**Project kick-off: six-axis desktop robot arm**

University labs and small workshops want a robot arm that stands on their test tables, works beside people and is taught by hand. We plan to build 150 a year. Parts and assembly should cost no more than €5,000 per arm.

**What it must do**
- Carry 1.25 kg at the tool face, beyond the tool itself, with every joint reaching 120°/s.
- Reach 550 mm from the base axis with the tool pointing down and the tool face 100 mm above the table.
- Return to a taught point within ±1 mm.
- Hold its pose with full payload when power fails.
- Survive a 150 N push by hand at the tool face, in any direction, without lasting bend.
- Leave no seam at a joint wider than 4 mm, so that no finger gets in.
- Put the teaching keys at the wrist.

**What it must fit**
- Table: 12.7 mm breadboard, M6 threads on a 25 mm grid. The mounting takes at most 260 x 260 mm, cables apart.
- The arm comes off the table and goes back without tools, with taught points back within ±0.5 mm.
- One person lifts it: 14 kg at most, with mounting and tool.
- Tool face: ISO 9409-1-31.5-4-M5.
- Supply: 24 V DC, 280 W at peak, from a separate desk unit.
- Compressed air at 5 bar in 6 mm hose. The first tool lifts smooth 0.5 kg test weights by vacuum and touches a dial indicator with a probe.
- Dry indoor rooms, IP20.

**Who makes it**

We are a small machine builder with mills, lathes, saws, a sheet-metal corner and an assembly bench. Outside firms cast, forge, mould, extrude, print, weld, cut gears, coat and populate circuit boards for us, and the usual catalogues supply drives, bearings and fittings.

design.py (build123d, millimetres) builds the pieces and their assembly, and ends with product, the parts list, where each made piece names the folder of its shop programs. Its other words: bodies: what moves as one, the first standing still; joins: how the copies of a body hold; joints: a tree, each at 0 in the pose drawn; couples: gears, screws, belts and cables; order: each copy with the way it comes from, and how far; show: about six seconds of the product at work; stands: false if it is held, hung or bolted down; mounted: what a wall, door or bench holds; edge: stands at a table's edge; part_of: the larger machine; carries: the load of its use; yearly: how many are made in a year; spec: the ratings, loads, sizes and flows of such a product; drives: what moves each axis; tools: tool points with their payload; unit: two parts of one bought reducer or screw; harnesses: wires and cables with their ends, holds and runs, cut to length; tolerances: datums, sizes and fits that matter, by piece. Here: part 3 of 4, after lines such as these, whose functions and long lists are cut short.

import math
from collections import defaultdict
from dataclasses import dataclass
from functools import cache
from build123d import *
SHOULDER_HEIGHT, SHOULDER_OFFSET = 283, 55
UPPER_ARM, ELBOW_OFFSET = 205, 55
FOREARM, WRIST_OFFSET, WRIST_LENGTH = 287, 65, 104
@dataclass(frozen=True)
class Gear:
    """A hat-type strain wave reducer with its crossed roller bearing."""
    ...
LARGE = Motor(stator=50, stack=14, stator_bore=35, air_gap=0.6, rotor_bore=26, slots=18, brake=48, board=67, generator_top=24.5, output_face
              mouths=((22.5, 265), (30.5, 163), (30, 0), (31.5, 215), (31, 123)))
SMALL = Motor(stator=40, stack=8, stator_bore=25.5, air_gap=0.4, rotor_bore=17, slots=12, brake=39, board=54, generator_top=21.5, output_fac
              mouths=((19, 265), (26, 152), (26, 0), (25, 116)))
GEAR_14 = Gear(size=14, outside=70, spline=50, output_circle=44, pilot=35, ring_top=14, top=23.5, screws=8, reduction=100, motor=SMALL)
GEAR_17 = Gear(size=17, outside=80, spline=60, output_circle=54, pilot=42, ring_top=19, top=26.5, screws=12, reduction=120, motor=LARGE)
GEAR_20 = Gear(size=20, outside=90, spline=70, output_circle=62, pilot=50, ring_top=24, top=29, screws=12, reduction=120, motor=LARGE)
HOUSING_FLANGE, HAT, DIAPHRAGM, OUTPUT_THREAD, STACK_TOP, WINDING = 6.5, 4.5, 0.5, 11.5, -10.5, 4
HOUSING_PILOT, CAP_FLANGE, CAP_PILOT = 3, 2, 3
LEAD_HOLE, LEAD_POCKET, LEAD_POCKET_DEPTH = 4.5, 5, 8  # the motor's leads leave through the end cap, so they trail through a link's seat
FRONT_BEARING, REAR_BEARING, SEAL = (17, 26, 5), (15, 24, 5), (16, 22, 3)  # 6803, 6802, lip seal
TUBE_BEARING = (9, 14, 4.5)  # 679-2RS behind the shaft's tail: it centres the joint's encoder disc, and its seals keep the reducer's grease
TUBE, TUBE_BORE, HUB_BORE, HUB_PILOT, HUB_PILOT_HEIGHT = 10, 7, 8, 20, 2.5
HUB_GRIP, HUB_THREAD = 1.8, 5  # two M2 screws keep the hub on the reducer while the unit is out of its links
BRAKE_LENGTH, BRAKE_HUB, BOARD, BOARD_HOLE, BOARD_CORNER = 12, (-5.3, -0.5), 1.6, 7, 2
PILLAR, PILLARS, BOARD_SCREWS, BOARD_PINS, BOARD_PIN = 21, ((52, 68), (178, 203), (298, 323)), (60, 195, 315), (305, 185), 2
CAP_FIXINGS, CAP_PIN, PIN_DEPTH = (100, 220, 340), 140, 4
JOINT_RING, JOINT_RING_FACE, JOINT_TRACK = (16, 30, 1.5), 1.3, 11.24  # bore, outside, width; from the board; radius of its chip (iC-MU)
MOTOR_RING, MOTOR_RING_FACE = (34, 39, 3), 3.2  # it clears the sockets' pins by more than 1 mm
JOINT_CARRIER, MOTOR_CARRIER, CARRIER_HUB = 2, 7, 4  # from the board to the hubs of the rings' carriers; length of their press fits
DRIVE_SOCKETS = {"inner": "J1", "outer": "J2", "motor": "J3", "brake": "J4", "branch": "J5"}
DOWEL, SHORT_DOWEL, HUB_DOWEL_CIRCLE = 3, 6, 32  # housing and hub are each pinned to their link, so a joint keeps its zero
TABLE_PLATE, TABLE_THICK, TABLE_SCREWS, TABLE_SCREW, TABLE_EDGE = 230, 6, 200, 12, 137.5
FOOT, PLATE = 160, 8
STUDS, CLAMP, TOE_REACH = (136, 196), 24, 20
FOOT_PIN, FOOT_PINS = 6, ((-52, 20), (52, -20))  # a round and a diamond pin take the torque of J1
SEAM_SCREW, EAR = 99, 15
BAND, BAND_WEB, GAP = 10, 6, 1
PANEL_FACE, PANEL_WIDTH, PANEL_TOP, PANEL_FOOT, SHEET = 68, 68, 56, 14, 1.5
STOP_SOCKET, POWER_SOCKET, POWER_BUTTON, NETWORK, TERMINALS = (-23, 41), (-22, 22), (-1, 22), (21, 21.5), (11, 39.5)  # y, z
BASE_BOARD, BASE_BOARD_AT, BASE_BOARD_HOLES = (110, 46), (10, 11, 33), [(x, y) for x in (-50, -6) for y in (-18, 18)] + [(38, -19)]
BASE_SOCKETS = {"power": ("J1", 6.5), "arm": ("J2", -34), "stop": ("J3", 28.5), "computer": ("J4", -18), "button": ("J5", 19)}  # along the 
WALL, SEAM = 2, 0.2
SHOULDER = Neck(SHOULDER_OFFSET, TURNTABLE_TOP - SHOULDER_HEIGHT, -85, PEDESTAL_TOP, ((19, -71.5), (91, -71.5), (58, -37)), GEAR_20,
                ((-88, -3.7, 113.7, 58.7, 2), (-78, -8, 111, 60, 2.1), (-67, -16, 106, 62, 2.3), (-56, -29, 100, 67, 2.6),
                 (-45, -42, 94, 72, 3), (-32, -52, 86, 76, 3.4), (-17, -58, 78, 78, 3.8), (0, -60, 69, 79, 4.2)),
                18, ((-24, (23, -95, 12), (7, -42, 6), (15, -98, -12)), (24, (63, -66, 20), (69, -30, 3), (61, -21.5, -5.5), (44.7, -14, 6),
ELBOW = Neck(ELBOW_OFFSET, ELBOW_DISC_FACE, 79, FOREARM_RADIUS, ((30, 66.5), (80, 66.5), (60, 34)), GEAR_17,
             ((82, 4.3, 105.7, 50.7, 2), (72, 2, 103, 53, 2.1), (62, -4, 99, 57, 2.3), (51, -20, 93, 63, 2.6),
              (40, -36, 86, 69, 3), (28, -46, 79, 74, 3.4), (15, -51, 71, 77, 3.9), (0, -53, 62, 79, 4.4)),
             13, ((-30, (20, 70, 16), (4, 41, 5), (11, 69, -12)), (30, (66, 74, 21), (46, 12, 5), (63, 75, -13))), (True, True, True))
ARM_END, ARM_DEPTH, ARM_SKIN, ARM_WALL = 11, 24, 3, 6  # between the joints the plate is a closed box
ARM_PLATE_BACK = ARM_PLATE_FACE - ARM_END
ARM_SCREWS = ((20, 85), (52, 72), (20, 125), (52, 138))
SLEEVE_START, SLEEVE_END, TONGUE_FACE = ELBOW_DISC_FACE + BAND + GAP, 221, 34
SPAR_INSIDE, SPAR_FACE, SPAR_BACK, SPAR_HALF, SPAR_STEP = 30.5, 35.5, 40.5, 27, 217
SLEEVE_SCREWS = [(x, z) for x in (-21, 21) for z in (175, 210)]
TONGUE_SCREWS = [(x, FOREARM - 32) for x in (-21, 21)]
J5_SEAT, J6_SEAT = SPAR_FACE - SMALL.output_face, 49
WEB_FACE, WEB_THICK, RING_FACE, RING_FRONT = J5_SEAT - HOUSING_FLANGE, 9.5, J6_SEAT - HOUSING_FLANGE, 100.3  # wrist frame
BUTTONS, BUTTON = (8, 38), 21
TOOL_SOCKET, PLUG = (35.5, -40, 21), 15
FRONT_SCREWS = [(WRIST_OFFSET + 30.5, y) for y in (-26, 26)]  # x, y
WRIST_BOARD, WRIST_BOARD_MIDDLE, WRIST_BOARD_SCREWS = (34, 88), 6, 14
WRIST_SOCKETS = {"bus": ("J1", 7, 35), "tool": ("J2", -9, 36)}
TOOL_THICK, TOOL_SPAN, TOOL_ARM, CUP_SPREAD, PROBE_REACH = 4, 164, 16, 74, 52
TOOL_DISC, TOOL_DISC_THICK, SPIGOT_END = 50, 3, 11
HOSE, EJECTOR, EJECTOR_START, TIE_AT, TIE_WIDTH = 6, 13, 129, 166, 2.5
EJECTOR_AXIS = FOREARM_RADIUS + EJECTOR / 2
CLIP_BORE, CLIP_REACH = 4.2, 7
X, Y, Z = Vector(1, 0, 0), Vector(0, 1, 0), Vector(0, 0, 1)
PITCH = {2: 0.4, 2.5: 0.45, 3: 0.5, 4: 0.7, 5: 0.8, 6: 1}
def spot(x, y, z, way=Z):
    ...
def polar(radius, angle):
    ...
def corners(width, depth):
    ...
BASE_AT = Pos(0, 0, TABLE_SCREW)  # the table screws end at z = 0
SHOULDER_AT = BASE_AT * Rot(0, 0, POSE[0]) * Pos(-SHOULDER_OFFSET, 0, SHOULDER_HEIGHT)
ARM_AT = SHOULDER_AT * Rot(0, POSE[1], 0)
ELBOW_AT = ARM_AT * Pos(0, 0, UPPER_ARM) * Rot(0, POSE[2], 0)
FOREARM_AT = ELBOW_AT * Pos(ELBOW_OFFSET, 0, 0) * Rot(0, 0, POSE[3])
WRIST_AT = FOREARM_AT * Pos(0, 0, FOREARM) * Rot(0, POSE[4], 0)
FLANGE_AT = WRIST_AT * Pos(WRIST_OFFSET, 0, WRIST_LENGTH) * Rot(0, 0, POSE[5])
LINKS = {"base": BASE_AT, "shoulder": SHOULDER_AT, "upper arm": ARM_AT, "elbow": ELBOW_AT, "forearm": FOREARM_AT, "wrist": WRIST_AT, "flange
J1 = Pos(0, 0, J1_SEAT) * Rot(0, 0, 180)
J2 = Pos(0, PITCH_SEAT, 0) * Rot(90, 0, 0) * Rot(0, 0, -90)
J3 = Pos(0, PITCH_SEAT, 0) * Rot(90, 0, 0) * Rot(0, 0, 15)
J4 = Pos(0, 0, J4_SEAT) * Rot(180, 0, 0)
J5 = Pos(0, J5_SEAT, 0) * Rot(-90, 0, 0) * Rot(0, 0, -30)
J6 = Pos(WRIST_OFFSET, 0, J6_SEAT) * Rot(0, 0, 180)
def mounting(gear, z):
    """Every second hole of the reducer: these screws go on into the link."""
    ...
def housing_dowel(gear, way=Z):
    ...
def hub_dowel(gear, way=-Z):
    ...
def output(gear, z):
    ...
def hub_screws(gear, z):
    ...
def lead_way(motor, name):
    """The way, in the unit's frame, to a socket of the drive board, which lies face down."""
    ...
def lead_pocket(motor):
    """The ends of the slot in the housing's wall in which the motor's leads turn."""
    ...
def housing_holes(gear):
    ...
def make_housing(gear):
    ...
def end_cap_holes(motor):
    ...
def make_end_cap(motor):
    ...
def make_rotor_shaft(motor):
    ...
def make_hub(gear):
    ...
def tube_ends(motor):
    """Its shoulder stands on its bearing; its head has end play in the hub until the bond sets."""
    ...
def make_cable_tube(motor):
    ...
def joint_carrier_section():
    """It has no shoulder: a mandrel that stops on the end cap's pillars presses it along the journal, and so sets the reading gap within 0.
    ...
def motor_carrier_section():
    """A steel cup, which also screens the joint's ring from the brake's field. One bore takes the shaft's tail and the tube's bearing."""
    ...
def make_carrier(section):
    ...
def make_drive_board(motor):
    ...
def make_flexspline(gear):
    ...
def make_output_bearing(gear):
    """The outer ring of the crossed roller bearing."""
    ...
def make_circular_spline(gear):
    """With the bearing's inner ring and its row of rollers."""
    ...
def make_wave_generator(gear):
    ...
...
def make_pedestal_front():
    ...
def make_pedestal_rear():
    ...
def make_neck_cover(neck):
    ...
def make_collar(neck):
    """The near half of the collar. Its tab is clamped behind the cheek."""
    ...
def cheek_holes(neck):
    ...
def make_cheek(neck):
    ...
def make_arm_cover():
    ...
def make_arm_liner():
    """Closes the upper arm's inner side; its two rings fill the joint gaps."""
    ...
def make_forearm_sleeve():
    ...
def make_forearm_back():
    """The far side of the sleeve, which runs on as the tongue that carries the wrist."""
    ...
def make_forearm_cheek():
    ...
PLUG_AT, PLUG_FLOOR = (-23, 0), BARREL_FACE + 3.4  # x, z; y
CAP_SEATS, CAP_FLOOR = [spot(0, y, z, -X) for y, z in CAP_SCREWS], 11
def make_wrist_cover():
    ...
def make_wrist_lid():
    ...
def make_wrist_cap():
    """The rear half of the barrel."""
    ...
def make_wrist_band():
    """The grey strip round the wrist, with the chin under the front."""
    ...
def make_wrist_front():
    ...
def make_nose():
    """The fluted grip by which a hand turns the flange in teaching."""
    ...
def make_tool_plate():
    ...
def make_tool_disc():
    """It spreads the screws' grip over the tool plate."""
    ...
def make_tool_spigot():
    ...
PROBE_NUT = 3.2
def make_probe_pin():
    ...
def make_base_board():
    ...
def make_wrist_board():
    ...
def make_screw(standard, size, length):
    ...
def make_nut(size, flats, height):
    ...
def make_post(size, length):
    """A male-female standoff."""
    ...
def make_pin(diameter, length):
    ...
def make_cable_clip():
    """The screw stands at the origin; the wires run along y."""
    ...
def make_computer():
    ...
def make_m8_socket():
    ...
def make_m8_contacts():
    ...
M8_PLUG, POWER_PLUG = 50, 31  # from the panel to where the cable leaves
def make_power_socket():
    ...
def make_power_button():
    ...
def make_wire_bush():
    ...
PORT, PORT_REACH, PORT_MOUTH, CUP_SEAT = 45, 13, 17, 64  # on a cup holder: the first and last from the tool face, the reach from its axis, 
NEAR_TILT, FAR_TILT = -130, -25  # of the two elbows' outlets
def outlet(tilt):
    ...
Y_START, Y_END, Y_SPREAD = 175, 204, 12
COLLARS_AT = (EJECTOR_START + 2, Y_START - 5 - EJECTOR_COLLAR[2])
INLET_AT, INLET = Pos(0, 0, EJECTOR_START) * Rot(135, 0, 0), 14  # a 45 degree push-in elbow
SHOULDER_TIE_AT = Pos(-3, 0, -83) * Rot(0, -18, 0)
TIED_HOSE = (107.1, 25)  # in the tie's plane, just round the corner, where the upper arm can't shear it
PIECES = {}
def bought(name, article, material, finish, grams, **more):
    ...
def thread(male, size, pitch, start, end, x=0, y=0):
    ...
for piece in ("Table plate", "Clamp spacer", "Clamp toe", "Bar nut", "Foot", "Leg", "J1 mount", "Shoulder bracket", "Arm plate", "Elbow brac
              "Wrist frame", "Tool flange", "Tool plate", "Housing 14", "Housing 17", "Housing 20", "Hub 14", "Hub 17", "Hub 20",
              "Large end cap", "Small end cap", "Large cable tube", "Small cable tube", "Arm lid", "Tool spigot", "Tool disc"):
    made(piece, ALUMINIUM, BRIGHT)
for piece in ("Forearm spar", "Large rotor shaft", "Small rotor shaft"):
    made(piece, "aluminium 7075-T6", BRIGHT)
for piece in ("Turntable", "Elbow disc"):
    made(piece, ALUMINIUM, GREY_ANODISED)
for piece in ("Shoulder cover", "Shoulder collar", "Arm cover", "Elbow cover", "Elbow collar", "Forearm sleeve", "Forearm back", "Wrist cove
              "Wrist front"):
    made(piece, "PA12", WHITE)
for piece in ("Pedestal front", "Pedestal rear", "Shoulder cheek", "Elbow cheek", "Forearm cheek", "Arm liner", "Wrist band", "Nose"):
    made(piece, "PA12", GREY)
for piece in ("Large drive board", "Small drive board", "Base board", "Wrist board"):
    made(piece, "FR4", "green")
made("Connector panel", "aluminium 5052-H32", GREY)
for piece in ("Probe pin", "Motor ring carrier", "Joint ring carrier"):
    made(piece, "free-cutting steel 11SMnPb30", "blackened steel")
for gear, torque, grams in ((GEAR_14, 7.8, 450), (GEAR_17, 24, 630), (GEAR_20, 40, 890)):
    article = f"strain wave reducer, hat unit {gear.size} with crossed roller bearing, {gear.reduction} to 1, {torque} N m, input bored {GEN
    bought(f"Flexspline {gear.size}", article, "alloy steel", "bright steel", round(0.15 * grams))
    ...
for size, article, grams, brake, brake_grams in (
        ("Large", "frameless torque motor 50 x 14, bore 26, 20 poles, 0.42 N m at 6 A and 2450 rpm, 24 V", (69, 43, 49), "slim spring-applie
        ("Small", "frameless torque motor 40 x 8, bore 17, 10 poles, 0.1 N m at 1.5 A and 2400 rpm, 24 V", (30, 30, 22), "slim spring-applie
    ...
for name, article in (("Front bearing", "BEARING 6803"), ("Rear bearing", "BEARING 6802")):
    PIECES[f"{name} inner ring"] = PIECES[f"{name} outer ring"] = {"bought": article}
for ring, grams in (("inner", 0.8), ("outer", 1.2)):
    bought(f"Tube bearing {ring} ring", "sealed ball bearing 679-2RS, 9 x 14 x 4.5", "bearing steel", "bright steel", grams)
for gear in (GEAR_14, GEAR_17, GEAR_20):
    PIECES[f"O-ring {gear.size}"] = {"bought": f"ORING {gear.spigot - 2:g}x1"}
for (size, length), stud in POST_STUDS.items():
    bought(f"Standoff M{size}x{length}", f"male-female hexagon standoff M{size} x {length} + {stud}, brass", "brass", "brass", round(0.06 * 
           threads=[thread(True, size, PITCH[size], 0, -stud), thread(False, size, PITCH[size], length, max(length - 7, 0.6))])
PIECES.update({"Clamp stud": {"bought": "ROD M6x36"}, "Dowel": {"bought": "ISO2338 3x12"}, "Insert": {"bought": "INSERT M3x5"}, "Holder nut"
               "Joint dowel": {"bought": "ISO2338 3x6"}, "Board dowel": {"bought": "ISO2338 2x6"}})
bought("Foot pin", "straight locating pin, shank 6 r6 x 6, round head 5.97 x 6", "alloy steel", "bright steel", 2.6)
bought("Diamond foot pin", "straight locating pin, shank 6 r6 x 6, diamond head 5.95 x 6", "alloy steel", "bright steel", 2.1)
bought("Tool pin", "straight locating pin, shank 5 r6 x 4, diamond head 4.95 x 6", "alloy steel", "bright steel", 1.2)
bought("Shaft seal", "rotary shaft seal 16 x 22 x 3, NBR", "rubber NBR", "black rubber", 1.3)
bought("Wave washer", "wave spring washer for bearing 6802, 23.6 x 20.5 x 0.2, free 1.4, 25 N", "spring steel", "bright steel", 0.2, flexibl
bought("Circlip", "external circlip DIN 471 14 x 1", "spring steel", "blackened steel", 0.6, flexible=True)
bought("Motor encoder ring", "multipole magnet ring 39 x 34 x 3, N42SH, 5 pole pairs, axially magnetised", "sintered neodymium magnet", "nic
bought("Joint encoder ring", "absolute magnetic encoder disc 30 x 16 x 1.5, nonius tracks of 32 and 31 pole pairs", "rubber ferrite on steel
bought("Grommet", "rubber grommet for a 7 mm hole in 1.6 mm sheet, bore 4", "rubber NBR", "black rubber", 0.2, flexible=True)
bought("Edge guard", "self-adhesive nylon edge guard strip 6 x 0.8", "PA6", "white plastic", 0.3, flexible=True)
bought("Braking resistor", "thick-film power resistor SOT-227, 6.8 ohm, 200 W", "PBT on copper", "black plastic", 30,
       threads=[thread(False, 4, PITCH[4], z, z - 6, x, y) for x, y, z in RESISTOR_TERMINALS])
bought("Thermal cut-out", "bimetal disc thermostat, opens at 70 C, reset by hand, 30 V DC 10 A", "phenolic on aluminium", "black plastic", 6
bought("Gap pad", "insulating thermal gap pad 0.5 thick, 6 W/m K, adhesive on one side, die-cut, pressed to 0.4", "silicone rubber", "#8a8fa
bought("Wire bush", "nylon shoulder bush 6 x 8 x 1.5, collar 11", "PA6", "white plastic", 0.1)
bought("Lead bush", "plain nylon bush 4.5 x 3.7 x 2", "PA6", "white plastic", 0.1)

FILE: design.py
bought("Blanking plug", "silicone blanking plug for a 15 mm hole, white", "silicone rubber", "#f1f1ec plastic", 0.6)
bought("Cable clip", "nylon P-clip 4 mm, 6 wide, M3", "PA6", "black plastic", 0.3, flexible=True)
bought("Computer", "single-board computer with Ethernet, WLAN and CAN, 5 V 4 W", "FR4", "dark green", 32)
bought("Stop socket", "circular connector M8 A, 4 pins, panel, 30 V 3 A", "brass", "nickel", 4, threads=[thread(True, 8, 0.5, 0, -7), thread(True, 8, 1, 2.5, 10)])
bought("Tool socket", "circular connector M8 A, 4 pins, panel, 30 V 3 A", "brass", "nickel", 4, threads=[thread(True, 8, 0.5, 0, -7)])
bought("M8 contacts", "circular connector M8 A, 4 pins, panel, 30 V 3 A", "PA6", "black plastic", 1)
bought("M8 plug", "moulded cable plug M8 A, 4 pins, 30 V 3 A", "PVC", "black plastic", 6)
bought("M8 plug nut", "moulded cable plug M8 A, 4 pins, 30 V 3 A", "brass", "nickel", 3, threads=[thread(False, 8, 1, 0, 6)])
bought("Power socket", "DC power socket, 4 pins, panel, 24 V 15 A", "zinc", "nickel", 9, threads=[thread(True, 12, 1, 0, -12)])
bought("Power plug", "moulded DC power plug, 4 pins, 24 V 15 A", "PVC", "black plastic", 12)
bought("Power button", "panel push button 8 mm, momentary, 24 V 0.5 A", "stainless steel", "bright steel", 4, threads=[thread(True, 8, 0.5, 0, -12)])
bought("Panel nut M8", "panel nut M8 x 0.5", "brass", "nickel", 0.7, threads=[thread(False, 8, 0.5, 0, 2)])
bought("Panel nut M12", "panel nut M12 x 1", "brass", "nickel", 1.5, threads=[thread(False, 12, 1, 0, 3)])
bought("Button ring", "low-profile key switch 21 mm with green LED ring, 12 V 50 mA", "PC", "#8fe8a0 plastic", 1)
bought("Button cap", "low-profile key switch 21 mm with green LED ring, 12 V 50 mA", "PC", "white plastic", 1)
bought("Cup holder", "vacuum cup holder M6 with swivel push-in elbow for 6 mm hose", "brass", "nickel", 24, threads=[thread(True, 6, 1, -12, 12)])
for piece in ("Near swivel elbow", "Far swivel elbow"):
    bought(piece, "vacuum cup holder M6 with swivel push-in elbow for 6 mm hose", "PBT", "black plastic", 5)
bought("Probe nut", "ISO 4032 nut M4", "steel", "zinc steel", 0.8, threads=[thread(False, 4, PITCH[4], 0, PROBE_NUT)])
bought("Suction cup", "flat vacuum cup 20 mm, NBR", "rubber NBR", "black rubber", 1)
bought("Ejector", "inline vacuum ejector, 6 mm push-in elbow and stem, 5 bar", "acetal (POM)", "black plastic", 14)
bought("Ejector collar", "inline vacuum ejector, 6 mm push-in elbow and stem, 5 bar", "brass", "nickel", 2)
bought("Y fitting", "push-in Y fitting for 6 mm hose", "PBT", "black plastic", 8)
bought("Release rings", "push-in Y fitting for 6 mm hose", "acetal (POM)", "#4a78c0 plastic", 1)
for piece in ("Forearm tie", "Shoulder tie"):
    bought(piece, "nylon cable tie 2.5 x 400, natural", "PA6", "white plastic", 1, flexible=True)

# ================================================================ order of assembly
PLACES, BODIES, JOINS, SCREWS = defaultdict(list), {link: [] for link in LINKS}, [], {}
SCREW_KINDS = {"Cap screw": "ISO4762", "Button screw": "ISO7380", "Sunk screw": "ISO10642"}
HERE, HALF_IN = Location(), Pos(0, 0, -SHORT_DOWEL / 2)


def heading(frame, way):
    """A direction of that frame, as it lies in the product."""
    return (frame * Pos(way)).position - frame.position


class Bench:
    """Notes each copy as it is fitted: where it lies, what it moves with, and from where it comes."""

    def __init__(self, name, body):
        self.name, self.steps = name, []
        self.on(body)

    def on(self, body, frame=None):
        self.body, self.frame = body, frame or LINKS[body]

    def also(self, piece, *places, body=None):
        """Copies that come with those of the last step."""
        names = []
        for place in places or [HERE]:
            PLACES[piece].append(self.frame * place)
            names.append(f"{piece}-{len(PLACES[piece])}")
        BODIES.setdefault(body or self.body, []).extend(names)
        self.steps[-1]["put"] += names
        return names if len(names) > 1 else names[0]

    def step(self, way, travel):
        moves = {"path": [heading(self.frame, move) for move in way]} if isinstance(way, list) else {"from": heading(self.frame, way), "travel": travel}
        self.steps.append({"put": [], **(moves if self.steps else {})})

    def put(self, piece, way, *places, travel=120, body=None):
        self.step(way, travel)
        return self.also(piece, *places, body=body)

    def screw(self, kind, size, length, places, above=0):
        """Screws, studs and standoffs that go into metal are set with medium threadlocker."""
        piece = f"{kind} M{size}x{length}"
        SCREWS[piece] = (SCREW_KINDS[kind], size, length)
        PIECES.setdefault(piece, {"bought": f"{SCREW_KINDS[kind]} M{size}x{length}", "finish": "blackened steel" if kind == "Cap screw" else "zinc steel"})
        return self.put(piece, heading(places[0], Z), *[place * Pos(0, 0, above) for place in places], travel=length + 25)

    def take(self, group, way, travel=120):
        self.steps.append({"group": group.name, "steps": group.steps})
        self.step(way, travel)
        self.steps[-1]["put"].append(f"@{group.name}")

    def tie(self, piece, place, *round_them):
        self.steps.append({"put": [], "in_place": "tied"})
        name = self.also(piece, place)
        join("tie", name, *round_them)  # a ratchet cable tie
        return name


def join(how, one, *others):
    JOINS.extend([other, one, how] for other in others)


@dataclass
class Unit:
    """A joint unit: the link that carries its motor and the link on its output, each with the unit's place there."""
    name: str
    gear: Gear
    carrier: str
    place: Location
    driven: str
    driven_place: Location

    size = property(lambda u: "Large" if u.gear.motor is LARGE else "Small")
    rotor_body = property(lambda u: f"{u.name} rotor")
    frame = property(lambda u: LINKS[u.carrier] * u.place)
    board_place = property(lambda u: Pos(0, 0, u.gear.motor.board_seat) * Rot(0, 180, 0))

    def encoder_ring(self, kind, face, body, frame):
        bench = Bench(f"{self.name} {kind.lower()} ring", self.carrier)
        bench.on(body, frame * Pos(0, 0, self.gear.motor.board_seat))
        carrier = bench.put(f"{kind} ring carrier", Z)
        join("glue", carrier, bench.put(f"{kind} encoder ring", -Z, Pos(0, 0, face)))
        return bench, carrier

    def build(self):
        """The unit is finished on the bench, with its board and its bus lead, and is run and calibrated there."""
        gear, motor, size, spins = self.gear, self.gear.motor, self.size, self.rotor_body
        bench = Bench(f"{self.name} unit", self.carrier)
        bench.on(self.carrier, self.frame)
        turned = self.frame.inverse() * LINKS[self.driven] * self.driven_place
        housing = bench.put(f"Housing {gear.size}", Z)
        join("press", housing, bench.put("Joint dowel", -Z, housing_dowel(gear) * HALF_IN, travel=40))
        join("press", housing, bench.put("Shaft seal", -Z, Pos(0, 0, HAT - 1 - SEAL[2])))
        spindle, front, rear = Bench(f"{self.name} shaft", self.carrier), Pos(0, 0, -FRONT_BEARING[2]), Pos(0, 0, motor.end)
        spindle.on(spins, self.frame)
        shaft = spindle.put(f"{size} rotor shaft", Z)
        join("press", shaft, spindle.put("Front bearing inner ring", Z, front))
        join("glue", housing, spindle.also("Front bearing outer ring", front, body=self.carrier))  # a slip fit with retaining compound
        bench.take(spindle, -Z)
        self.stator, self.windings = bench.put(f"{size} stator", -Z), bench.also(f"{size} windings")
        join("glue", housing, self.stator)
        self.rotor = bench.put(f"{size} rotor", -Z, body=spins)
        join("glue", shaft, self.rotor)
        bench.put("Rear bearing outer ring", -Z, rear)  # it floats in the end cap, under the washer's preload
        join("press", shaft, bench.also("Rear bearing inner ring", rear, body=spins))
        bench.put("Wave washer", -Z, rear * Pos(0, 0, -0.6))
        holes, sunk = end_cap_holes(motor), Pos(0, 0, -PIN_DEPTH)
        join("press", housing, bench.put("Board dowel", -Z, housing_holes(gear)["cap pin"].places[0] * sunk, travel=30))
        cap = bench.put(f"{size} end cap", -Z)
        join("glue", cap, bench.put("Lead bush", -Z, *holes["motor leads"].places, travel=30))
        bench.screw("Cap screw", 2.5, 8, holes["cap screws"].places)
        join("press", cap, *bench.put("Board dowel", -Z, *[place * sunk for place in holes["board pins"].places], travel=30))

        bench.put(f"O-ring {gear.size}", Z, Pos(0, 0, 1.75))
        bench.put(f"Flexspline {gear.size}", Z)
        bench.also(f"Output bearing {gear.size}")
        self.spline = bench.also(f"Circular spline {gear.size}", turned, body=self.driven)
        bench.screw("Cap screw", 3, gear.ring_top + 6, housing_holes(gear)["reducer screws"].places, gear.ring_top)
        self.generator = bench.put(f"Wave generator {gear.size}", Z, body=spins)
        join("press", shaft, self.generator)  # for each press the shaft's other end stands on an anvil, so that no force goes through its bearings
        bench.put("Circlip", Z, Pos(0, 0, motor.generator_top + 0.05), body=spins)

        join("glue", shaft, bench.put(f"{size} brake hub", -Z, Pos(0, 0, motor.cap), body=spins))  # retaining compound fills the fit and the flat
        self.brake = bench.put(f"{size} brake", -Z, Pos(0, 0, motor.cap))
        bench.also(f"{size} brake disc", Pos(0, 0, motor.cap), body=spins)
        bench.screw("Cap screw", 2.5, 12, holes["brake screws"].places, BRAKE_LENGTH - 4.5)
        ring, carrier = self.encoder_ring("Motor", MOTOR_RING_FACE, spins, self.frame)
        bench.take(ring, -Z)
        join("press", carrier, shaft, bench.put("Tube bearing outer ring", -Z, Pos(0, 0, motor.board_seat + MOTOR_CARRIER), body=spins))
        race = bench.also("Tube bearing inner ring", Pos(0, 0, motor.board_seat + MOTOR_CARRIER), body=self.driven)

        # The tube is bonded in place, standing in its bearing, so that it sets true and puts no side load on it.
        tube = bench.put(f"{size} cable tube", Z, turned, body=self.driven)
        core = Bench(f"{self.name} hub", self.driven)
        core.on(self.driven, self.frame * turned)
        hub = core.put(f"Hub {gear.size}", Z)
        join("press", hub, core.put("Joint dowel", Z, hub_dowel(gear) * HALF_IN, travel=30))
        if self.driven != "flange":  # no wires pass the last joint
            join("glue", hub, core.put("Wire bush", Z, Pos(0, 0, motor.output_face + HUB_PILOT_HEIGHT)))
        bench.take(core, Z)  # bedded on anaerobic flange sealant, round the bore and each screw hole, which keeps the grease in
        join("glue", tube, race, hub)
        bench.on(self.driven, self.frame * turned)
        bench.screw("Cap screw", 2, 6, hub_screws(gear, gear.top + HUB_GRIP))
        ring, carrier = self.encoder_ring("Joint", JOINT_RING_FACE, self.driven, self.frame * turned)
        bench.take(ring, -Z)
        join("press", tube, carrier)

        bench.on(self.carrier, self.frame)
        if motor is LARGE:
            join("glue", cap, bench.put("Gap pad", -Z, Pos(0, 0, motor.board_seat), travel=30))
        self.board = bench.put(f"{size} drive board", -Z, self.board_place, travel=60)
        self.finished = bench.screw("Button screw", 2.5, 6, holes["board screws"].places, BOARD)[-1]
        if self.driven != "flange":
            self.grommet = bench.put("Grommet", -Z, self.board_place, travel=30)
        return bench

    def mount(self, bench):
        """Screws the finished unit to its link."""
        bench.on(self.carrier, self.frame)
        bench.take(self.build(), Z)
        self.last_screw = bench.screw("Cap screw", 3, self.gear.ring_top + 11, mounting(self.gear, self.gear.ring_top))[-1]
        bench.on(self.carrier)

    def couple(self, bench, length, grip):
        """Screws the driven link to the output."""
        bench.on(self.driven)
        return bench.screw("Cap screw", 3, length, [self.driven_place * place for place in output(self.gear, self.gear.motor.output_face + grip)])[-1]


UNITS = [Unit("J1", GEAR_17, "base", J1, "shoulder", Pos(SHOULDER_OFFSET, 0, -SHOULDER_HEIGHT) * J1),
         Unit("J2", GEAR_20, "shoulder", J2, "upper arm", J2),
         Unit("J3", GEAR_17, "elbow", J3, "upper arm", ARM_J3),
         Unit("J4", GEAR_14, "forearm", J4, "elbow", Pos(ELBOW_OFFSET, 0, 0) * J4),
         Unit("J5", GEAR_14, "wrist", J5, "forearm", SPAR_J5),
         Unit("J6", GEAR_14, "wrist", J6, "flange", Pos(0, 0, J6_SEAT - WRIST_LENGTH))]
U1, U2, U3, U4, U5, U6 = UNITS


def clip_on(bench, holes):
    clips = bench.put("Cable clip", heading(holes.places[0], Z), *holes.places, travel=30)
    bench.screw("Button screw", 3, 6, holes.places, 1.6)
    return clips


def with_inserts(piece, body, places):
    bench = Bench(piece.lower(), body)
    shell = bench.put(piece, Z)
    for place in places:
        join("press", shell, bench.put("Insert", heading(place, Z), place, travel=30))  # knurled, and melted in with a hot tip
    return bench


def stand_bracket(bench, neck, piece):
    """Dowels and screws a bracket to its disc."""
    holes, up = bracket_holes(neck), Z * neck.way
    dowels = bench.put("Dowel", up, *[place * Pos(0, 0, -6) for place in holes["dowels"].places])
    bench.put(piece, up)
    bench.screw("Cap screw", 4, 16, holes["disc screws"].places, BAND_WEB)
    return dowels


def close_neck(bench, neck, link):
    bench.on(link)
    bench.take(with_inserts(f"{link.capitalize()} cover", link, [spot(*place, -Y) for place in cover_seats(neck)]), Y)
    for place, on_rib in zip(cheek_holes(neck)["screws"].places, neck.on_rib):
        bench.screw("Sunk screw", 3, 17 + neck.rib_height if on_rib else 16, [place])


def on_panel(place, depth=0):
    return spot(PANEL_FACE - depth, *place, X)


# The pedestal's frame with the controller
frame = Bench("pedestal frame", "base")
frame.put("Foot", Z)
frame.put("Leg", Z, HERE, Rot(0, 0, 180))
frame.screw("Sunk screw", 4, 16, FOOT_HOLES["leg screws"].places)
panel = Bench("panel", "base")
panel.put("Connector panel", Z)
join("press", panel.put("Stop socket", X, on_panel(STOP_SOCKET)), panel.also("M8 contacts", on_panel(STOP_SOCKET)))  # sold as one
panel.put("Power socket", X, on_panel(POWER_SOCKET))
panel.put("Power button", X, on_panel(POWER_BUTTON))
panel.put("Panel nut M8", -X, on_panel(STOP_SOCKET, SHEET + 2), on_panel(POWER_BUTTON, SHEET + 2))
panel.put("Panel nut M12", -X, on_panel(POWER_SOCKET, SHEET + 3))

frame.take(panel, Z)
frame.screw("Button screw", 3, 8, FOOT_HOLES["panel screws"].places, SHEET)
frame.put("Standoff M3x5", Z, *FOOT_HOLES["computer posts"].places)
frame.put("Computer", [X * -14, Z * 130], COMPUTER_AT)
COMPUTER_FITTED = frame.screw("Button screw", 3, 5, FOOT_HOLES["computer posts"].places, 5 + BOARD)[-1]
frame.put("Braking resistor", Z, RESISTOR_AT)
frame.screw("Cap screw", 4, 8, FOOT_HOLES["resistor screws"].places, 2)  # over thermal paste, as is the cut-out
frame.put("Thermal cut-out", Z, CUT_OUT_AT)
frame.screw("Button screw", 3, 6, FOOT_HOLES["cut-out screws"].places, CUT_OUT_FLANGE)
RESISTOR_FITTED = frame.screw("Button screw", 4, 6, [RESISTOR_AT * Pos(terminal) for terminal in RESISTOR_TERMINALS], RING_TONGUE)[-1]
frame.put("Standoff M3x25", Z, *FOOT_HOLES["board posts"].places)
frame.put("Base board", [Z * 3, X * -6, Z * 110], Pos(BASE_BOARD_AT))
BOARD_FITTED = frame.screw("Button screw", 3, 6, FOOT_HOLES["board posts"].places, 25 + BOARD)[-1]
waist = Bench("J1 on its mount", "base")
waist.put("J1 mount", Z)
U1.mount(waist)
frame.take(waist, Z)
frame.screw("Sunk screw", 4, 16, J1_MOUNT_HOLES["leg screws"].places)

# Clamped to the table plate
line = Bench("robot", "base")
STUD_PLACES = TABLE_HOLES["studs"].places
line.put("Table plate", Z)
TABLE_FIXINGS = line.screw("Cap screw", 6, TABLE_SCREW, [Pos(x, y, 0) for x, y in corners(TABLE_SCREWS, TABLE_SCREWS)])
PIECES[f"Cap screw M6x{TABLE_SCREW}"]["hosted"] = True
line.put("Clamp stud", Z, *[place * Pos(0, 0, 30) for place in STUD_PLACES])
round_pin, diamond_pin = map(Vector, FOOT_PINS)
join("press", "Table plate-1", line.put("Foot pin", Z, Pos(round_pin)), line.put("Diamond foot pin", Z, Plane(diamond_pin, diamond_pin - round_pin, Z).location))
line.take(frame, Z)
line.put("Clamp spacer", Z, *STUD_PLACES)
line.put("Clamp toe", Z, *[Pos(x, y, PLATE) * Rot(0, 0, math.copysign(90, -y)) for x, y in corners(*STUDS)])
# Square to the radius, the bars leave the wrist the most room
CLAMPED = line.put("Bar nut", Z, *[Pos(x, y, 2 * PLATE) * Rot(0, 0, math.degrees(math.atan2(y, x)) + 90) for x, y in corners(*STUDS)])[-1]

# Shoulder and upper arm
shoulder = Bench("shoulder frame", "shoulder")
turntable = shoulder.put("Turntable", Z, Pos(SHOULDER.offset, 0, SHOULDER.disc))
join("press", turntable, *stand_bracket(shoulder, SHOULDER, "Shoulder bracket"))
line.take(shoulder, Z)
U1.couple(line, 20, BAND_WEB)
SHOULDER_CLIP = clip_on(line, bracket_holes(SHOULDER)["cable clip"])
U2.mount(line)
line.put("Shoulder collar", -Y)
line.put("Shoulder cheek", -Y)
line.on("upper arm")
line.put("Arm liner", -Y)
arm = Bench("arm box", "upper arm")
join("glue", arm.put("Arm plate", Z), arm.put("Arm lid", Y))  # epoxy takes the shear, so that the box can't creep
arm.screw("Button screw", 3, 10, ARM_PLATE_HOLES["lid screws"].places, ARM_SKIN)
line.take(arm, -Y)
U2.couple(line, 25, ARM_END)
ARM_CLIPS = clip_on(line, ARM_PLATE_HOLES["cable clips"])

# Forearm and elbow
elbow = Bench("elbow and forearm", "forearm")
elbow.put("J4 mount", Z)
join("glue", elbow.put("Forearm spar", Z), elbow.put("Edge guard", Y, travel=30))
elbow.screw("Sunk screw", 4, 16, J4_MOUNT_HOLES["spar screws"].places)
FOREARM_CLIP = clip_on(elbow, SPAR_HOLES["cable clip"])
U4.mount(elbow)
elbow.put("Forearm cheek", -Y)
elbow.screw("Button screw", 3, 6, [spot(x, TONGUE_FACE, z, -Y) for x, z in TONGUE_SCREWS])
elbow.on("elbow")
elbow_disc = elbow.put("Elbow disc", -Z, Pos(ELBOW.offset, 0, ELBOW.disc) * Rot(0, 180, 0))
U4.couple(elbow, 20, BAND_WEB)
join("press", elbow_disc, *stand_bracket(elbow, ELBOW, "Elbow bracket"))
ELBOW_CLIP = clip_on(elbow, bracket_holes(ELBOW)["cable clip"])
U3.mount(elbow)
elbow.put("Elbow collar", -Y)
elbow.put("Elbow cheek", -Y)
line.take(elbow, Y)
ELBOW_FITTED = U3.couple(line, 25, ARM_END)

# Wrist
wrist = Bench("wrist frame", "wrist")
wrist.put("Wrist frame", Z)
U5.mount(wrist)
U6.mount(wrist)
WRIST_BOARD_AT = Plane((RING_FRONT + BOARD, 0, WRIST_BOARD_MIDDLE), x_dir=Y, z_dir=-X).location
keys = Bench("key board", "wrist")
keys.put("Wrist board", Z, WRIST_BOARD_AT)
for height in BUTTONS:
    join("solder", "Wrist board-1", keys.put("Button ring", X, spot(RING_FRONT + BOARD, 0, height, X)))
    keys.also("Button cap", spot(RING_FRONT + BOARD, 0, height, X))
wrist.take(keys, X)
KEYS_FITTED = wrist.screw("Button screw", 2.5, 6, WRIST_FRAME_HOLES["board screws"].places, BOARD)[-1]
wrist.put("Wrist lid", Y)
wrist.screw("Cap screw", 3, 10, WRIST_FRAME_HOLES["lid screw"].places, WELL_FLOOR)
line.on("forearm")
line.take(wrist, -Y)
line.screw("Sunk screw", 3, 16, SPAR_HOLES["wrist screws"].places)
WRIST_FITTED = line.screw("Sunk screw", 3, 25, SPAR_HOLES["long wrist screws"].places)[-1]

# The shells close
line.take(with_inserts("Forearm sleeve", "forearm", [spot(x, SPAR_INSIDE, z, Y) for x, z in SLEEVE_SCREWS]), [Z * 18, Y * -120])
line.on("base")
line.put("Pedestal front", [X * -45, Z * 10, X * -80])
line.put("Pedestal rear", [X * 45, Z * 10, X * 80])
for way in (-Y, Y):
    line.screw("Button screw", 3, 20, [spot(*(way * (LAP + 2.5) + Z * SEAM_SCREW), way)])
close_neck(line, SHOULDER, "shoulder")
close_neck(line, ELBOW, "elbow")
line.on("upper arm")
line.take(with_inserts("Arm cover", "upper arm", [spot(x, ARM_PLATE_BACK, z, Y) for x, z in ARM_SCREWS]), -Y)
line.screw("Cap screw", 3, 35, ARM_PLATE_HOLES["cover screws"].places, ARM_SKIN + WALL)
TOOL_SOCKET_AT = spot(*TOOL_SOCKET, -Y)
cover = with_inserts("Wrist cover", "wrist", [place * Pos(0, 0, -WEB_THICK) for place in WRIST_FRAME_HOLES["cover screw"].places] + CAP_SEATS)
join("press", cover.put("Tool socket", -Y, TOOL_SOCKET_AT), cover.also("M8 contacts", TOOL_SOCKET_AT))  # sold as one
cover.put("Panel nut M8", Y, TOOL_SOCKET_AT * Pos(0, 0, -WALL - 2))
line.on("wrist")
line.take(cover, [X * -3.6, Y * -120])
line.screw("Cap screw", 3, 20, WRIST_FRAME_HOLES["cover screw"].places, WELL_FLOOR)
line.put("Wrist cap", [X * -40, Y * -120])
line.screw("Button screw", 3, 16, CAP_SEATS, CAP_FLOOR)
line.screw("Cap screw", 3, 10, WRIST_FRAME_HOLES["cap screw"].places, WELL_FLOOR)
join("press", "Wrist cap-1", line.put("Blanking plug", -Y, spot(PLUG_AT[0], PLUG_FLOOR, PLUG_AT[1], -Y)))
line.put("Wrist band", X)
line.take(with_inserts("Wrist front", "wrist", [spot(x, y, RING_FACE - PLATE) for x, y in FRONT_SCREWS]), X)
line.screw("Cap screw", 3, 25, WRIST_FRAME_HOLES["front screws"].places, 12)
line.on("forearm")
line.put("Forearm back", Y)
line.screw("Button screw", 3, 16, SPAR_HOLES["sleeve screws"].places, WALL)

# Flange, tool, hose fittings and plugs
line.on("flange")
line.put("Tool flange", Z, travel=50)
U6.couple(line, 25, 14)
line.put("Nose", Z, travel=50)
for place in FLANGE_HOLES["nose screws"].places:
    line.screw("Button screw", 3, 10, [place], 4.5)
HOLDERS = [Pos(0, -CUP_SPREAD / 2, 0) * Rot(0, 0, -90), Pos(0, CUP_SPREAD / 2, 0) * Rot(0, 0, 90)]
tool = Bench("tool", "flange")
join("press", tool.put("Tool plate", Z), tool.put("Tool spigot", -Z), tool.put("Tool pin", -Z, FLANGE_HOLES["tool dowel"].places[0] * Rot(180, 0, 0)))
tool.put("Probe nut", Z, Pos(PROBE_REACH, 0, TOOL_THICK))
tool.screw("Button screw", 4, 14, [spot(PROBE_REACH, 0, 0, -Z)])
tool.put("Probe pin", Z, Pos(PROBE_REACH, 0, TOOL_THICK + PROBE_NUT))
for which, place in zip(("Near", "Far"), HOLDERS):
    stem = Bench(f"{which} cup", "flange")
    holder = stem.put("Cup holder", Z, place)
    stem.also(f"{which} swivel elbow", place)
    join("snap", holder, stem.put("Suction cup", Z, place * Pos(0, 0, CUP_SEAT)))  # stretched over the barb
    stem.put("Holder nut", -Z, place * Pos(0, 0, TOOL_THICK))
    tool.take(stem, Z)
    tool.put("Holder nut", -Z, place * Pos(0, 0, -3.2))
line.take(tool, Z, 30)
line.put("Tool disc", Z, Pos(0, 0, TOOL_THICK), travel=30)
line.screw("Button screw", 5, 14, FLANGE_HOLES["tool screws"].places, TOOL_THICK + TOOL_DISC_THICK)
line.on("forearm")
ejector = line.put("Ejector", X, Pos(EJECTOR_AXIS, 0, 0))
collars = line.also("Ejector collar", *[Pos(EJECTOR_AXIS, 0, z) for z in COLLARS_AT])
join("press", ejector, *collars)  # sold as one
join("press", ejector, line.put("Y fitting", [Z * 19, X * 40], Pos(EJECTOR_AXIS, 0, 0)))  # its collet grips the stem
line.also("Release rings", Pos(EJECTOR_AXIS, 0, 0))
line.tie("Forearm tie", Pos(0, 0, TIE_AT), "Forearm sleeve-1", collars[1])
line.on("shoulder")
line.tie("Shoulder tie", SHOULDER_TIE_AT, "Shoulder cover-1")
line.on("base")
line.put("M8 plug", X, on_panel(STOP_SOCKET))
line.also("M8 plug nut", on_panel(STOP_SOCKET, -4))
join("press", "Power socket-1", line.put("Power plug", X, on_panel(POWER_SOCKET)))  # it latches, and lets go by its sleeve


# ================================================================ wiring, inside the shells
# 24 V, 10 A, 11.7 A peak: desk supply -> power socket, two contacts a pole -> base board (Power). Three rails and the CAN pair run on from there:
#     Base bus -> J1 -> Waist bus -> J2 -> Shoulder bus -> inline plug -> Arm bus -> J3 -> Elbow bus -> J4 -> Forearm bus -> J5 -> Wrist bus -> J6.
# ARM, 8 A on a 12 A fuse, soft start and both stop relays: the motors alone, on two wires each way. J3's board fuses it down to 6.3 A for J4 to J6.
#     Above 26 V the base board's chopper sends their braking energy through a 5 A fuse and a thermal cut-out into the resistor on the foot
#     (Resistor, Resistor link), also in a stop. The controller watches the chopper, and drops both relays if it stays on or its circuit opens.
# BRAKES, 2 A fuse: from the supply through a contact of its own in each stop relay, so the motors can't feed it. Without it every brake closes and,
#     within 0.1 s, every bridge is switched off in hardware. The base's button feeds it while held: a teaching key then frees a joint without drive power.
# +24V stays on in a stop. In the arm (1.2 A on a 2 A fuse): drive controllers, encoders and the wrist board (Key bus).
#     In the base (0.3 A on a 1 A fuse): its controller, the relay coils, and 5 V for the Computer. These two fuses and that of BRAKES sit in clips.
# USER, the terminals' 24 V: from the supply through a foldback limiter, 0.8 A, that recovers by itself. The outputs' switches protect themselves.
# Motors: the bridge of their own drive board (Jn motor); large 4.2 A rms and 8 A peak, small 1.1 A rms and 4 A peak.
# Brakes: its switch, 0.25 A to open, then chopped to half, for less heat (Jn brake).
# Encoders: both rings of a joint are read by chips under its drive board, and need no cable.
# Stop button: one channel feeds a relay's coil, the other grounds the second's, so a cross short trips the feed's resettable fuse (Stop, Stop cable).
# Air: the bench's 3/2 valve, which is no part of the robot, is switched by base output 1 (Valve cable) and feeds the Air hose.
# Power button: base board (Button). Teaching keys: on the wrist board. Tool socket: wrist board, limited to 0.5 A like USER (Tool).
# Each of J1 to J5 carries its own bus lead. It is threaded, gets its far housing on the long tail and is tested on the unit's bench; that plug passes
#     the link's 20 mm bore, so units and links part by plugs alone. A drive board comes off its lead by its slot, once the grommet is pushed out.
def via(frame, *points):
    return [(frame * Pos(point)).position for point in points]


def end_at(frame, point, way, **kind):
    return {"at": via(frame, point)[0], "out": heading(frame, way), **kind}


def drive_socket(unit, name):
    end = {"board": unit.board, "ref": DRIVE_SOCKETS[name], "keyed": "by length; like bus sockets have the same nets on the same pins",
           "fitted_in_place": name == "motor"}  # on the bench, behind the end cap
    if name in ("outer", "branch"):
        motor = unit.gear.motor
        way, height = lead_way(motor, name), 4.2 if motor is LARGE and name == "outer" else 2.8
        end |= end_at(unit.frame, way * motor.sockets[name][0] + Z * (motor.board_seat - BOARD - height), way)
    return end


def base_socket(name):
    return {"board": "Base board-1", "ref": BASE_SOCKETS[name][0]}


def wrist_socket(name):
    return {"board": "Wrist board-1", "ref": WRIST_SOCKETS[name][0]}


def solder_cups(copy, frame, depth, spacing):
    cups = via(frame, *[(*polar(spacing / math.sqrt(2), 45 + 90 * k), -depth) for k in range(4)])
    return end_at(frame, (0, 0, -depth), -Z, on=copy, by="solder", pins=dict(zip("1234", cups)))


def in_clip(copy):
    # Clips and grommets squeeze a collar of glue-lined shrink tube, 4.6 across; the wires are drawn bare
    place = PLACES["Cable clip"][int(copy.split("-")[1]) - 1]
    return {"by": copy, "at": via(place, (-CLIP_REACH, 0, CLIP_BORE / 2 + 0.8))[0], "along": heading(place, Y)}


def in_grommet(copy):
    place = PLACES["Grommet"][int(copy.split("-")[1]) - 1]
    return {"by": copy, "at": via(place, (0, 0, BOARD / 2))[0], "along": heading(place, Z)}


HARNESSES = []
AIR = {"kind": "black PU hose", "d": HOSE}


def harness(name, after, start, way, end, wires=(), cable=None, holds=None, pins=range(1, 9)):
    """One run from start to end; wires are (net, size and colour, amps), from the start's pins to the end's pin 1 and on."""
    HARNESSES.append({"name": name, **({"after": after} if after else {}), "ends": {"a": start, "b": end},
                      "holds": holds or {step: (in_grommet if "Grommet" in step else in_clip)(step) for step in way if isinstance(step, str)},
                      "runs": [{"via": ["a", *way, "b"]}],
                      "wires": [[net, f"a.{first}", f"b.{pin}", size, amps] for pin, (first, (net, size, amps)) in enumerate(zip(pins, wires), 1)],
                      "cables": [{**cable, "from": "a", "to": "b"}] if cable else []})


CAN_PAIR = [(net, f"AWG26 PTFE flex twisted pair {colour}", 0.05) for net, colour in (("CANH", "yellow"), ("CANL", "green"))]  # 20 mm lay; drawn straight


def bus(gauge, amps, arm="ARM", logic="+24V"):
    """Six fine-stranded wires and the twisted pair lie loose side by side, to bear the joints' twist."""
    return [(logic, "AWG24 PTFE flex orange", 1.2), ("BRAKES", "AWG24 PTFE flex violet", 0.6), *CAN_PAIR,
            *[(arm, f"AWG{gauge} PTFE flex red", amps / 2)] * 2, *[("GND", f"AWG{gauge} PTFE flex black", amps / 2 + 0.7)] * 2]


def logic_bus(plus, amps):
    return [(plus, "AWG24 PTFE flex orange", amps), ("GND", "AWG24 PTFE flex black", amps), *CAN_PAIR]


def bus_lead(name, unit, inside, way, end, plugged, wires):
    """A unit's own lead: from its inner socket in a loop to the grommet, out along the joint's axis, and on to a plug that is mated at a later step."""
    motor, board = unit.gear.motor, unit.frame * unit.board_place
    loop = [41, *via(board, (-16, -15, 6), (-6, -4, 9.5))] if motor is LARGE else [34, *via(board, (-11, -13, 6.5), (-4, -4, 9.5))]
    harness(name, unit.grommet, drive_socket(unit, "inner"), [*loop, unit.grommet, inside, *via(unit.frame, (0, 0, 0), (0, 0, tube_ends(motor)[1])), *way],
            end | {"fitted_in_place": True, "after": plugged}, wires)
    for copy, hold in HARNESSES[-1]["holds"].items():
        hold["after"] = copy if copy == unit.grommet else plugged


for unit in UNITS:
    motor, large = unit.gear.motor, unit.gear.motor is LARGE
    way, bow, turn_at = lead_way(motor, "motor"), 41 if large else 32.5, lead_pocket(motor)[1]
    harness(f"{unit.name} motor", unit.last_screw,
            end_at(unit.frame, way * (motor.stator / 2 - 2) + Z * (motor.end + 6), way, on=unit.windings, by="lead", row=heading(unit.frame, Z.cross(way)), pitch=1.2),
            [46, *via(unit.frame, turn_at, turn_at - Z * 5, way * bow + Z * (motor.board_seat + 3))], drive_socket(unit, "motor"),
            [(phase, f"AWG{22 if large else 24} PTFE {colour}", 4.2 if large else 1.1) for phase, colour in zip("UVW", ("brown", "white", "blue"))])
    way, bow = lead_way(motor, "brake"), motor.sockets["brake"][0] + 6
    harness(f"{unit.name} brake", unit.last_screw,
            end_at(unit.frame, way * motor.brake / 2 + Z * (motor.cap - 8), way, on=unit.brake, by="lead", row=heading(unit.frame, Z.cross(way)), pitch=1),
            [29 if large else 27, *via(unit.frame, way * bow + Z * (motor.board_seat + 2))], drive_socket(unit, "brake"),
            [("BRAKES", "AWG26 PTFE red", 0.25), ("COIL", "AWG26 PTFE black", 0.25)])

harness("Base bus", CLAMPED, base_socket("arm"), [55, *via(BASE_AT, (-30, -28, 42), (-42, -24, 61))], drive_socket(U1, "outer"), bus(20, 8, logic="LOGIC>+24V"))
bus_lead("Waist bus", U1, 151, [*via(SHOULDER_AT, (55, 3, -103), (55, 18, -97)), SHOULDER_CLIP, 80, *via(SHOULDER_AT, (49, 31, -59), (28, 57, -45))],
         drive_socket(U2, "outer"), U2.last_screw, bus(20, 8))
INLINE = (34, ARM_PLATE_BACK - 4.5, 122)  # the plug pair under the arm's cover
bus_lead("Shoulder bus", U2, 160, [*via(ARM_AT, (3, -47, 7), (10, -45, 27)), ARM_CLIPS[0], 75, *via(ARM_AT, (32, -39.5, 85))],
         end_at(ARM_AT, INLINE, -Z, by="Micro-Fit 2x4", row=X, mates="Arm bus.b", body="upper arm"), ELBOW_FITTED, bus(20, 8))
bus_lead("Arm bus", U3, 156, [*via(ARM_AT, (3, -47, UPPER_ARM - 7), (9, -45, UPPER_ARM - 25)), ARM_CLIPS[1], 42],
         end_at(ARM_AT, INLINE, Z, by="Micro-Fit 2x4", row=X, mates="Shoulder bus.b", body="upper arm"), ELBOW_FITTED, bus(20, 8))
bus_lead("Elbow bus", U4, 136, [*via(ELBOW_AT, (55, 3, 87), (55, 18, 80)), ELBOW_CLIP, 78, *via(ELBOW_AT, (51, 29, 48), (39, 44, 40), (23, 57, 35))],
         drive_socket(U3, "branch"), U3.last_screw, bus(22, 4.5, "ARM>WRIST"))
bus_lead("Forearm bus", U5, 181, [*via(FOREARM_AT, (0, 45, FOREARM - 10), (0, 43, SPAR_STEP + 20), (0, 35, SPAR_STEP - 1)), FOREARM_CLIP,
                                  75, *via(FOREARM_AT, (4, 24, 189), (18, 8, 191), (31, -13, 189))],
         drive_socket(U4, "outer"), WRIST_FITTED, bus(22, 4.5))
harness("Wrist bus", U6.last_screw, drive_socket(U5, "outer"), [40, *via(WRIST_AT, (35, -38, 0), (33, -22, -4))], drive_socket(U6, "outer"), bus(22, 4.5))
harness("Key bus", KEYS_FITTED, drive_socket(U6, "inner"), [66, *via(WRIST_AT, (53, 14, -10), (72, 7, -27))], wrist_socket("bus"), logic_bus("+24V", 1), pins=(1, 7, 3, 4))
harness("Tool", "@wrist cover", solder_cups("M8 contacts-2", WRIST_AT * TOOL_SOCKET_AT, 7, 2.5) | {"after": "Panel nut M8-3"},
        [105, *via(WRIST_AT, (38, -25, 14), (44, -26, -10), (66, -15, -29))], wrist_socket("tool"),
        [("TOOL", "AWG26 PTFE brown", 0.3), ("IN1", "AWG26 PTFE white", 0.01), ("GND", "AWG26 PTFE blue", 0.3), ("OUT1", "AWG26 PTFE black", 0.3)])

harness("Power", BOARD_FITTED, solder_cups("Power socket-1", BASE_AT * on_panel(POWER_SOCKET), 12, 5), [58, *via(BASE_AT, (38, -27, 24), (21, -30, 34))], base_socket("power"),
        [("SUPPLY", "AWG18 PTFE red", 5)] * 2 + [("GND", "AWG18 PTFE black", 5)] * 2, pins=(1, 4, 2, 3))
CUT_OUT_ENDS = [end_at(BASE_AT * CUT_OUT_AT, lug, Z, on="Thermal cut-out-1", by="solder", after=RESISTOR_FITTED) for lug in CUT_OUT_LUGS]
RESISTOR_ENDS = [end_at(BASE_AT * RESISTOR_AT, terminal, way, on="Braking resistor-1", by="ring M4", row=Z, after="Braking resistor-1")
                 for terminal, way in zip(RESISTOR_TERMINALS, (-Y, -X))]
HARNESSES.append({"name": "Resistor", "after": BOARD_FITTED,
                  "ends": {"a": {"board": "Base board-1", "ref": "J7"}, "b": CUT_OUT_ENDS[1], "c": RESISTOR_ENDS[1]},
                  "runs": [["a", 32, *via(BASE_AT, (-47, 13, 59)), "fork"], ["fork", 24, "b"], ["fork", 33, "c"]],
                  "holds": {"fork": {"at": via(BASE_AT, (-53, 11, 46))[0], "along": Z}},
                  "wires": [["SINK", "a.1", "b.1", "AWG18 PTFE red", 1.9], ["DUMP", "a.2", "c.1", "AWG18 PTFE black", 1.9]]})
harness("Resistor link", RESISTOR_FITTED, CUT_OUT_ENDS[0], [45, *via(BASE_AT, (-48, -16, 30), (-37, -19, 23))], RESISTOR_ENDS[0], [("LINK", "AWG18 PTFE red", 1.9)])
harness("Stop", BOARD_FITTED, solder_cups("M8 contacts-1", BASE_AT * on_panel(STOP_SOCKET), 7, 2.5), [31, *via(BASE_AT, (44, -25, 39))], base_socket("stop"),
        [(net, f"AWG26 PTFE {colour}", 0.03) for net, colour in (("STOP_FEED", "brown"), ("STOP_A", "white"), ("GND", "blue"), ("STOP_B", "black"))])
harness("Button", BOARD_FITTED, end_at(BASE_AT * on_panel(POWER_BUTTON), (0, 0, -12), -Z, on="Power button-1", by="solder", row=Z, pitch=3, after="Panel nut M12-1"),
        [55, *via(BASE_AT, (42, -1, 23), (31, -10, 25), (29, -20, 31))], base_socket("button"), [("BUTTON", "AWG26 PTFE white", 0.01), ("GND", "AWG26 PTFE black", 0.01)])
harness("Computer", BOARD_FITTED, end_at(BASE_AT * COMPUTER_AT, COMPUTER_SOCKET, -X, on="Computer-1", by="JST XH 4", row=Y, after=COMPUTER_FITTED),
        [62, *via(BASE_AT, (-3, 10, 21), (-3, -12, 25), (-7, -22, 31))], base_socket("computer"), logic_bus("+5V", 0.8))

harness("Stop cable", None, end_at(BASE_AT * on_panel(STOP_SOCKET), (0, 0, M8_PLUG), Z, on="Stop socket-1", drawn="M8 plug-1", by="M8 4"),
        [80, *via(BASE_AT, (150, -22, 28))], end_at(BASE_AT, (162, -20, -10), Z, by="open"), cable={"kind": "4x0.25 black PUR cable", "d": 4.7, "amps": 0.05})
harness("Supply cable", None, end_at(BASE_AT * on_panel(POWER_SOCKET), (0, 0, POWER_PLUG), Z, on="Power socket-1", drawn="Power plug-1", by="push-pull 4", amps=7.5),
        [73, *via(BASE_AT, (138, -28, 16))], end_at(BASE_AT, (152, -32, -10), Z, by="open"), cable={"kind": "4x0.75 black flex cable", "d": 6, "amps": 5})
harness("Valve cable", None, {"board": "Base board-1", "ref": "J6"}, [105, *via(BASE_AT, (130, 7, 35))], end_at(BASE_AT, (156, 4, -10), Z, by="open"),
        cable={"kind": "2x0.25 grey PUR cable", "d": 3.6, "cores": [["USER", "1", "1", "brown", 0.1], ["OUT1", "3", "2", "blue", 0.1]]})
harness("Network cable", None, end_at(BASE_AT * on_panel(NETWORK), (0, 0, 0), Z, on="Computer-1", by="RJ45", row=Y),
        [88, *via(BASE_AT, (134, 22, 17))], end_at(BASE_AT, (152, 22, -10), Z, by="open"), cable={"kind": "Cat6 black", "d": 5.5, "amps": 0.05})

TIE = SHOULDER_AT * SHOULDER_TIE_AT
harness("Air hose", None, end_at(BASE_AT, (142, -46, -10), (-0.5, -0.6, 0.62), by="open"),
        [420, *via(BASE_AT, (123, -90, 57), (106, -122, 127), (86, -100, 166), (68, -50, 197)), "tie",
         730, *via(SHOULDER_AT, (80, 0, 20), (40, -60, 70), (-20, -110, 85), (-110, -140, 95), (-200, -125, 125), (-275, -60, 145))],
        end_at(FOREARM_AT * Pos(EJECTOR_AXIS, 0, 0) * INLET_AT, (0, 0, INLET), Z, on="Ejector-1", by="fitting"), cable=AIR,
        holds={"tie": {"by": "Shoulder tie-1", "at": via(TIE, TIED_HOSE)[0], "along": heading(TIE, (0, -0.1, 1))}})
for which, way, holder, tilt, length, bends in (("Near", -1, HOLDERS[0], NEAR_TILT, 428, ((110, -5, -53), (113, -58, -11), (50, -107, 26), (28, -100, 80))),
                                                ("Far", 1, HOLDERS[1], FAR_TILT, 365, ((76, 87, -47), (62, 128, 14), (4, 89, 60), (-10, 48, 108)))):
    harness(f"{which} cup hose", None, end_at(FOREARM_AT, (EJECTOR_AXIS, way * Y_SPREAD / 2, Y_END), Z, on="Release rings-1", by="fitting"), [length, *via(WRIST_AT, *bends)],
            end_at(FLANGE_AT * holder * outlet(tilt), (0, 0, PORT_MOUTH), Z, on=f"{which} swivel elbow-1", by="fitting"), cable=AIR)


def copies(piece, part):
    return [place * part for place in PLACES[piece]]


def screws(piece):
    return copies(piece, make_screw(*SCREWS[piece]))


if __name__ == "__main__":
    assembly = Compound(children=[
        *copies("Foot", make_foot()),  # Foot
        *copies("Leg", make_leg()),  # Leg
        *copies("Connector panel", make_connector_panel()),  # Connector panel
        *copies("Base board", make_base_board()),  # Base board
        *copies("J1 mount", make_j1_mount()),  # J1 mount
        *copies("Housing 17", make_housing(GEAR_17)),  # Housing 17

        *copies("Large rotor shaft", make_rotor_shaft(LARGE)),  # Large rotor shaft
        *copies("Large end cap", make_end_cap(LARGE)),  # Large end cap
        *copies("Hub 17", make_hub(GEAR_17)),  # Hub 17
        *copies("Large cable tube", make_cable_tube(LARGE)),  # Large cable tube
        *copies("Large drive board", make_drive_board(LARGE)),  # Large drive board
        *copies("Table plate", make_table_plate()),  # Table plate
        *copies("Clamp spacer", make_clamp_spacer()),  # Clamp spacer
        *copies("Clamp toe", make_clamp_toe()),  # Clamp toe
        *copies("Bar nut", make_bar_nut()),  # Bar nut
        *copies("Turntable", make_disc(SHOULDER)),  # Turntable
        *copies("Shoulder bracket", make_bracket(SHOULDER)),  # Shoulder bracket
        *copies("Housing 20", make_housing(GEAR_20)),  # Housing 20
        *copies("Hub 20", make_hub(GEAR_20)),  # Hub 20
        *copies("Shoulder collar", make_collar(SHOULDER)),  # Shoulder collar
        *copies("Shoulder cheek", make_cheek(SHOULDER)),  # Shoulder cheek
        *copies("Arm liner", make_arm_liner()),  # Arm liner
        *copies("Arm plate", make_arm_plate()),  # Arm plate
        *copies("J4 mount", make_j4_mount()),  # J4 mount
        *copies("Forearm spar", make_forearm_spar()),  # Forearm spar
        *copies("Housing 14", make_housing(GEAR_14)),  # Housing 14
        *copies("Small rotor shaft", make_rotor_shaft(SMALL)),  # Small rotor shaft
        *copies("Small end cap", make_end_cap(SMALL)),  # Small end cap
        *copies("Hub 14", make_hub(GEAR_14)),  # Hub 14
        *copies("Small cable tube", make_cable_tube(SMALL)),  # Small cable tube
        *copies("Small drive board", make_drive_board(SMALL)),  # Small drive board
        *copies("Forearm cheek", make_forearm_cheek()),  # Forearm cheek
        *copies("Elbow disc", make_disc(ELBOW)),  # Elbow disc
        *copies("Elbow bracket", make_bracket(ELBOW)),  # Elbow bracket
        *copies("Elbow collar", make_collar(ELBOW)),  # Elbow collar
        *copies("Elbow cheek", make_cheek(ELBOW)),  # Elbow cheek
        *copies("Forearm sleeve", make_forearm_sleeve()),  # Forearm sleeve
        *copies("Wrist frame", make_wrist_frame()),  # Wrist frame
        *copies("Wrist board", make_wrist_board()),  # Wrist board
        *copies("Wrist lid", make_wrist_lid()),  # Wrist lid
        *copies("Pedestal front", make_pedestal_front()),  # Pedestal front
        *copies("Pedestal rear", make_pedestal_rear()),  # Pedestal rear
        *copies("Shoulder cover", make_neck_cover(SHOULDER)),  # Shoulder cover
        *copies("Elbow cover", make_neck_cover(ELBOW)),  # Elbow cover
        *copies("Arm cover", make_arm_cover()),  # Arm cover
        *copies("Wrist cover", make_wrist_cover()),  # Wrist cover
        *copies("Wrist band", make_wrist_band()),  # Wrist band
        *copies("Wrist front", make_wrist_front()),  # Wrist front
        *copies("Forearm back", make_forearm_back()),  # Forearm back
        *copies("Tool flange", make_tool_flange()),  # Tool flange
        *copies("Nose", make_nose()),  # Nose
        *copies("Tool plate", make_tool_plate()),  # Tool plate
        *copies("Tool disc", make_tool_disc()),  # Tool disc
        *copies("Probe nut", make_nut(4, 7, PROBE_NUT)),  # Probe nut
        *copies("Probe pin", make_probe_pin()),  # Probe pin
        *copies("Tool spigot", make_tool_spigot()),  # Tool spigot
        *copies("Arm lid", make_arm_lid()),  # Arm lid
        *copies("Wrist cap", make_wrist_cap()),  # Wrist cap
        *copies("Motor ring carrier", make_carrier(motor_carrier_section())),  # Motor ring carrier
        *copies("Joint ring carrier", make_carrier(joint_carrier_section())),  # Joint ring carrier
        *copies("Stop socket", make_m8_socket()),  # Stop socket
        *copies("M8 contacts", make_m8_contacts()),  # M8 contacts
        *copies("Power socket", make_power_socket()),  # Power socket
        *copies("Power button", make_power_button()),  # Power button
        *copies("Panel nut M8", make_nut(8, 10, 2)),  # Panel nut M8
        *copies("Panel nut M12", make_nut(12, 15, 3)),  # Panel nut M12
        *copies("Standoff M3x5", make_post(3, 5)),  # Standoff M3x5
        *copies("Computer", make_computer()),  # Computer
        *copies("Standoff M3x25", make_post(3, 25)),  # Standoff M3x25
        *copies("Lead bush", make_ring(3.7, LEAD_HOLE, -CAP_FLANGE)),  # Lead bush
        *copies("Shaft seal", make_seal()),  # Shaft seal
        *copies("Front bearing outer ring", make_bearing_ring(FRONT_BEARING, outer=True)),  # Front bearing outer ring
        *copies("Front bearing inner ring", make_bearing_ring(FRONT_BEARING, outer=False)),  # Front bearing inner ring
        *copies("Large stator", make_stator(LARGE)),  # Large stator
        *copies("Large windings", make_windings(LARGE)),  # Large windings
        *copies("Tube bearing outer ring", make_bearing_ring(TUBE_BEARING, outer=True)),  # Tube bearing outer ring
        *copies("Tube bearing inner ring", make_bearing_ring(TUBE_BEARING, outer=False)),  # Tube bearing inner ring
        *copies("Large rotor", make_rotor(LARGE)),  # Large rotor
        *copies("Rear bearing outer ring", make_bearing_ring(REAR_BEARING, outer=True)),  # Rear bearing outer ring
        *copies("Rear bearing inner ring", make_bearing_ring(REAR_BEARING, outer=False)),  # Rear bearing inner ring
        *copies("Wave washer", make_ring(20.5, 23.6, 0.6)),  # Wave washer
        *copies("Board dowel", make_pin(BOARD_PIN, SHORT_DOWEL)),  # Board dowel
        *copies("Gap pad", make_gap_pad()),  # Gap pad
        *copies("Large brake hub", make_brake_hub()),  # Large brake hub
        *copies("Large brake", make_brake(LARGE)),  # Large brake
        *copies("Large brake disc", make_brake_disc(LARGE)),  # Large brake disc
        *copies("Motor encoder ring", make_ring(*MOTOR_RING)),  # Motor encoder ring
        *copies("O-ring 17", make_o_ring(GEAR_17)),  # O-ring 17
        *copies("Flexspline 17", make_flexspline(GEAR_17)),  # Flexspline 17
        *copies("Output bearing 17", make_output_bearing(GEAR_17)),  # Output bearing 17
        *copies("Circular spline 17", make_circular_spline(GEAR_17)),  # Circular spline 17
        *copies("Wave generator 17", make_wave_generator(GEAR_17)),  # Wave generator 17
        *copies("Circlip", make_circlip()),  # Circlip
        *copies("Wire bush", make_wire_bush()),  # Wire bush
        *copies("Joint encoder ring", make_ring(*JOINT_RING)),  # Joint encoder ring
        *copies("Clamp stud", make_pin(6, -36)),  # Clamp stud
        *copies("Dowel", make_pin(DOWEL, 12)),  # Dowel
        *copies("Cable clip", make_cable_clip()),  # Cable clip
        *copies("O-ring 20", make_o_ring(GEAR_20)),  # O-ring 20
        *copies("Flexspline 20", make_flexspline(GEAR_20)),  # Flexspline 20
        *copies("Output bearing 20", make_output_bearing(GEAR_20)),  # Output bearing 20
        *copies("Circular spline 20", make_circular_spline(GEAR_20)),  # Circular spline 20
        *copies("Wave generator 20", make_wave_generator(GEAR_20)),  # Wave generator 20
        *copies("Small stator", make_stator(SMALL)),  # Small stator
        *copies("Small windings", make_windings(SMALL)),  # Small windings
        *copies("Small rotor", make_rotor(SMALL)),  # Small rotor
        *copies("Small brake", make_brake(SMALL)),  # Small brake
        *copies("Small brake disc", make_brake_disc(SMALL)),  # Small brake disc
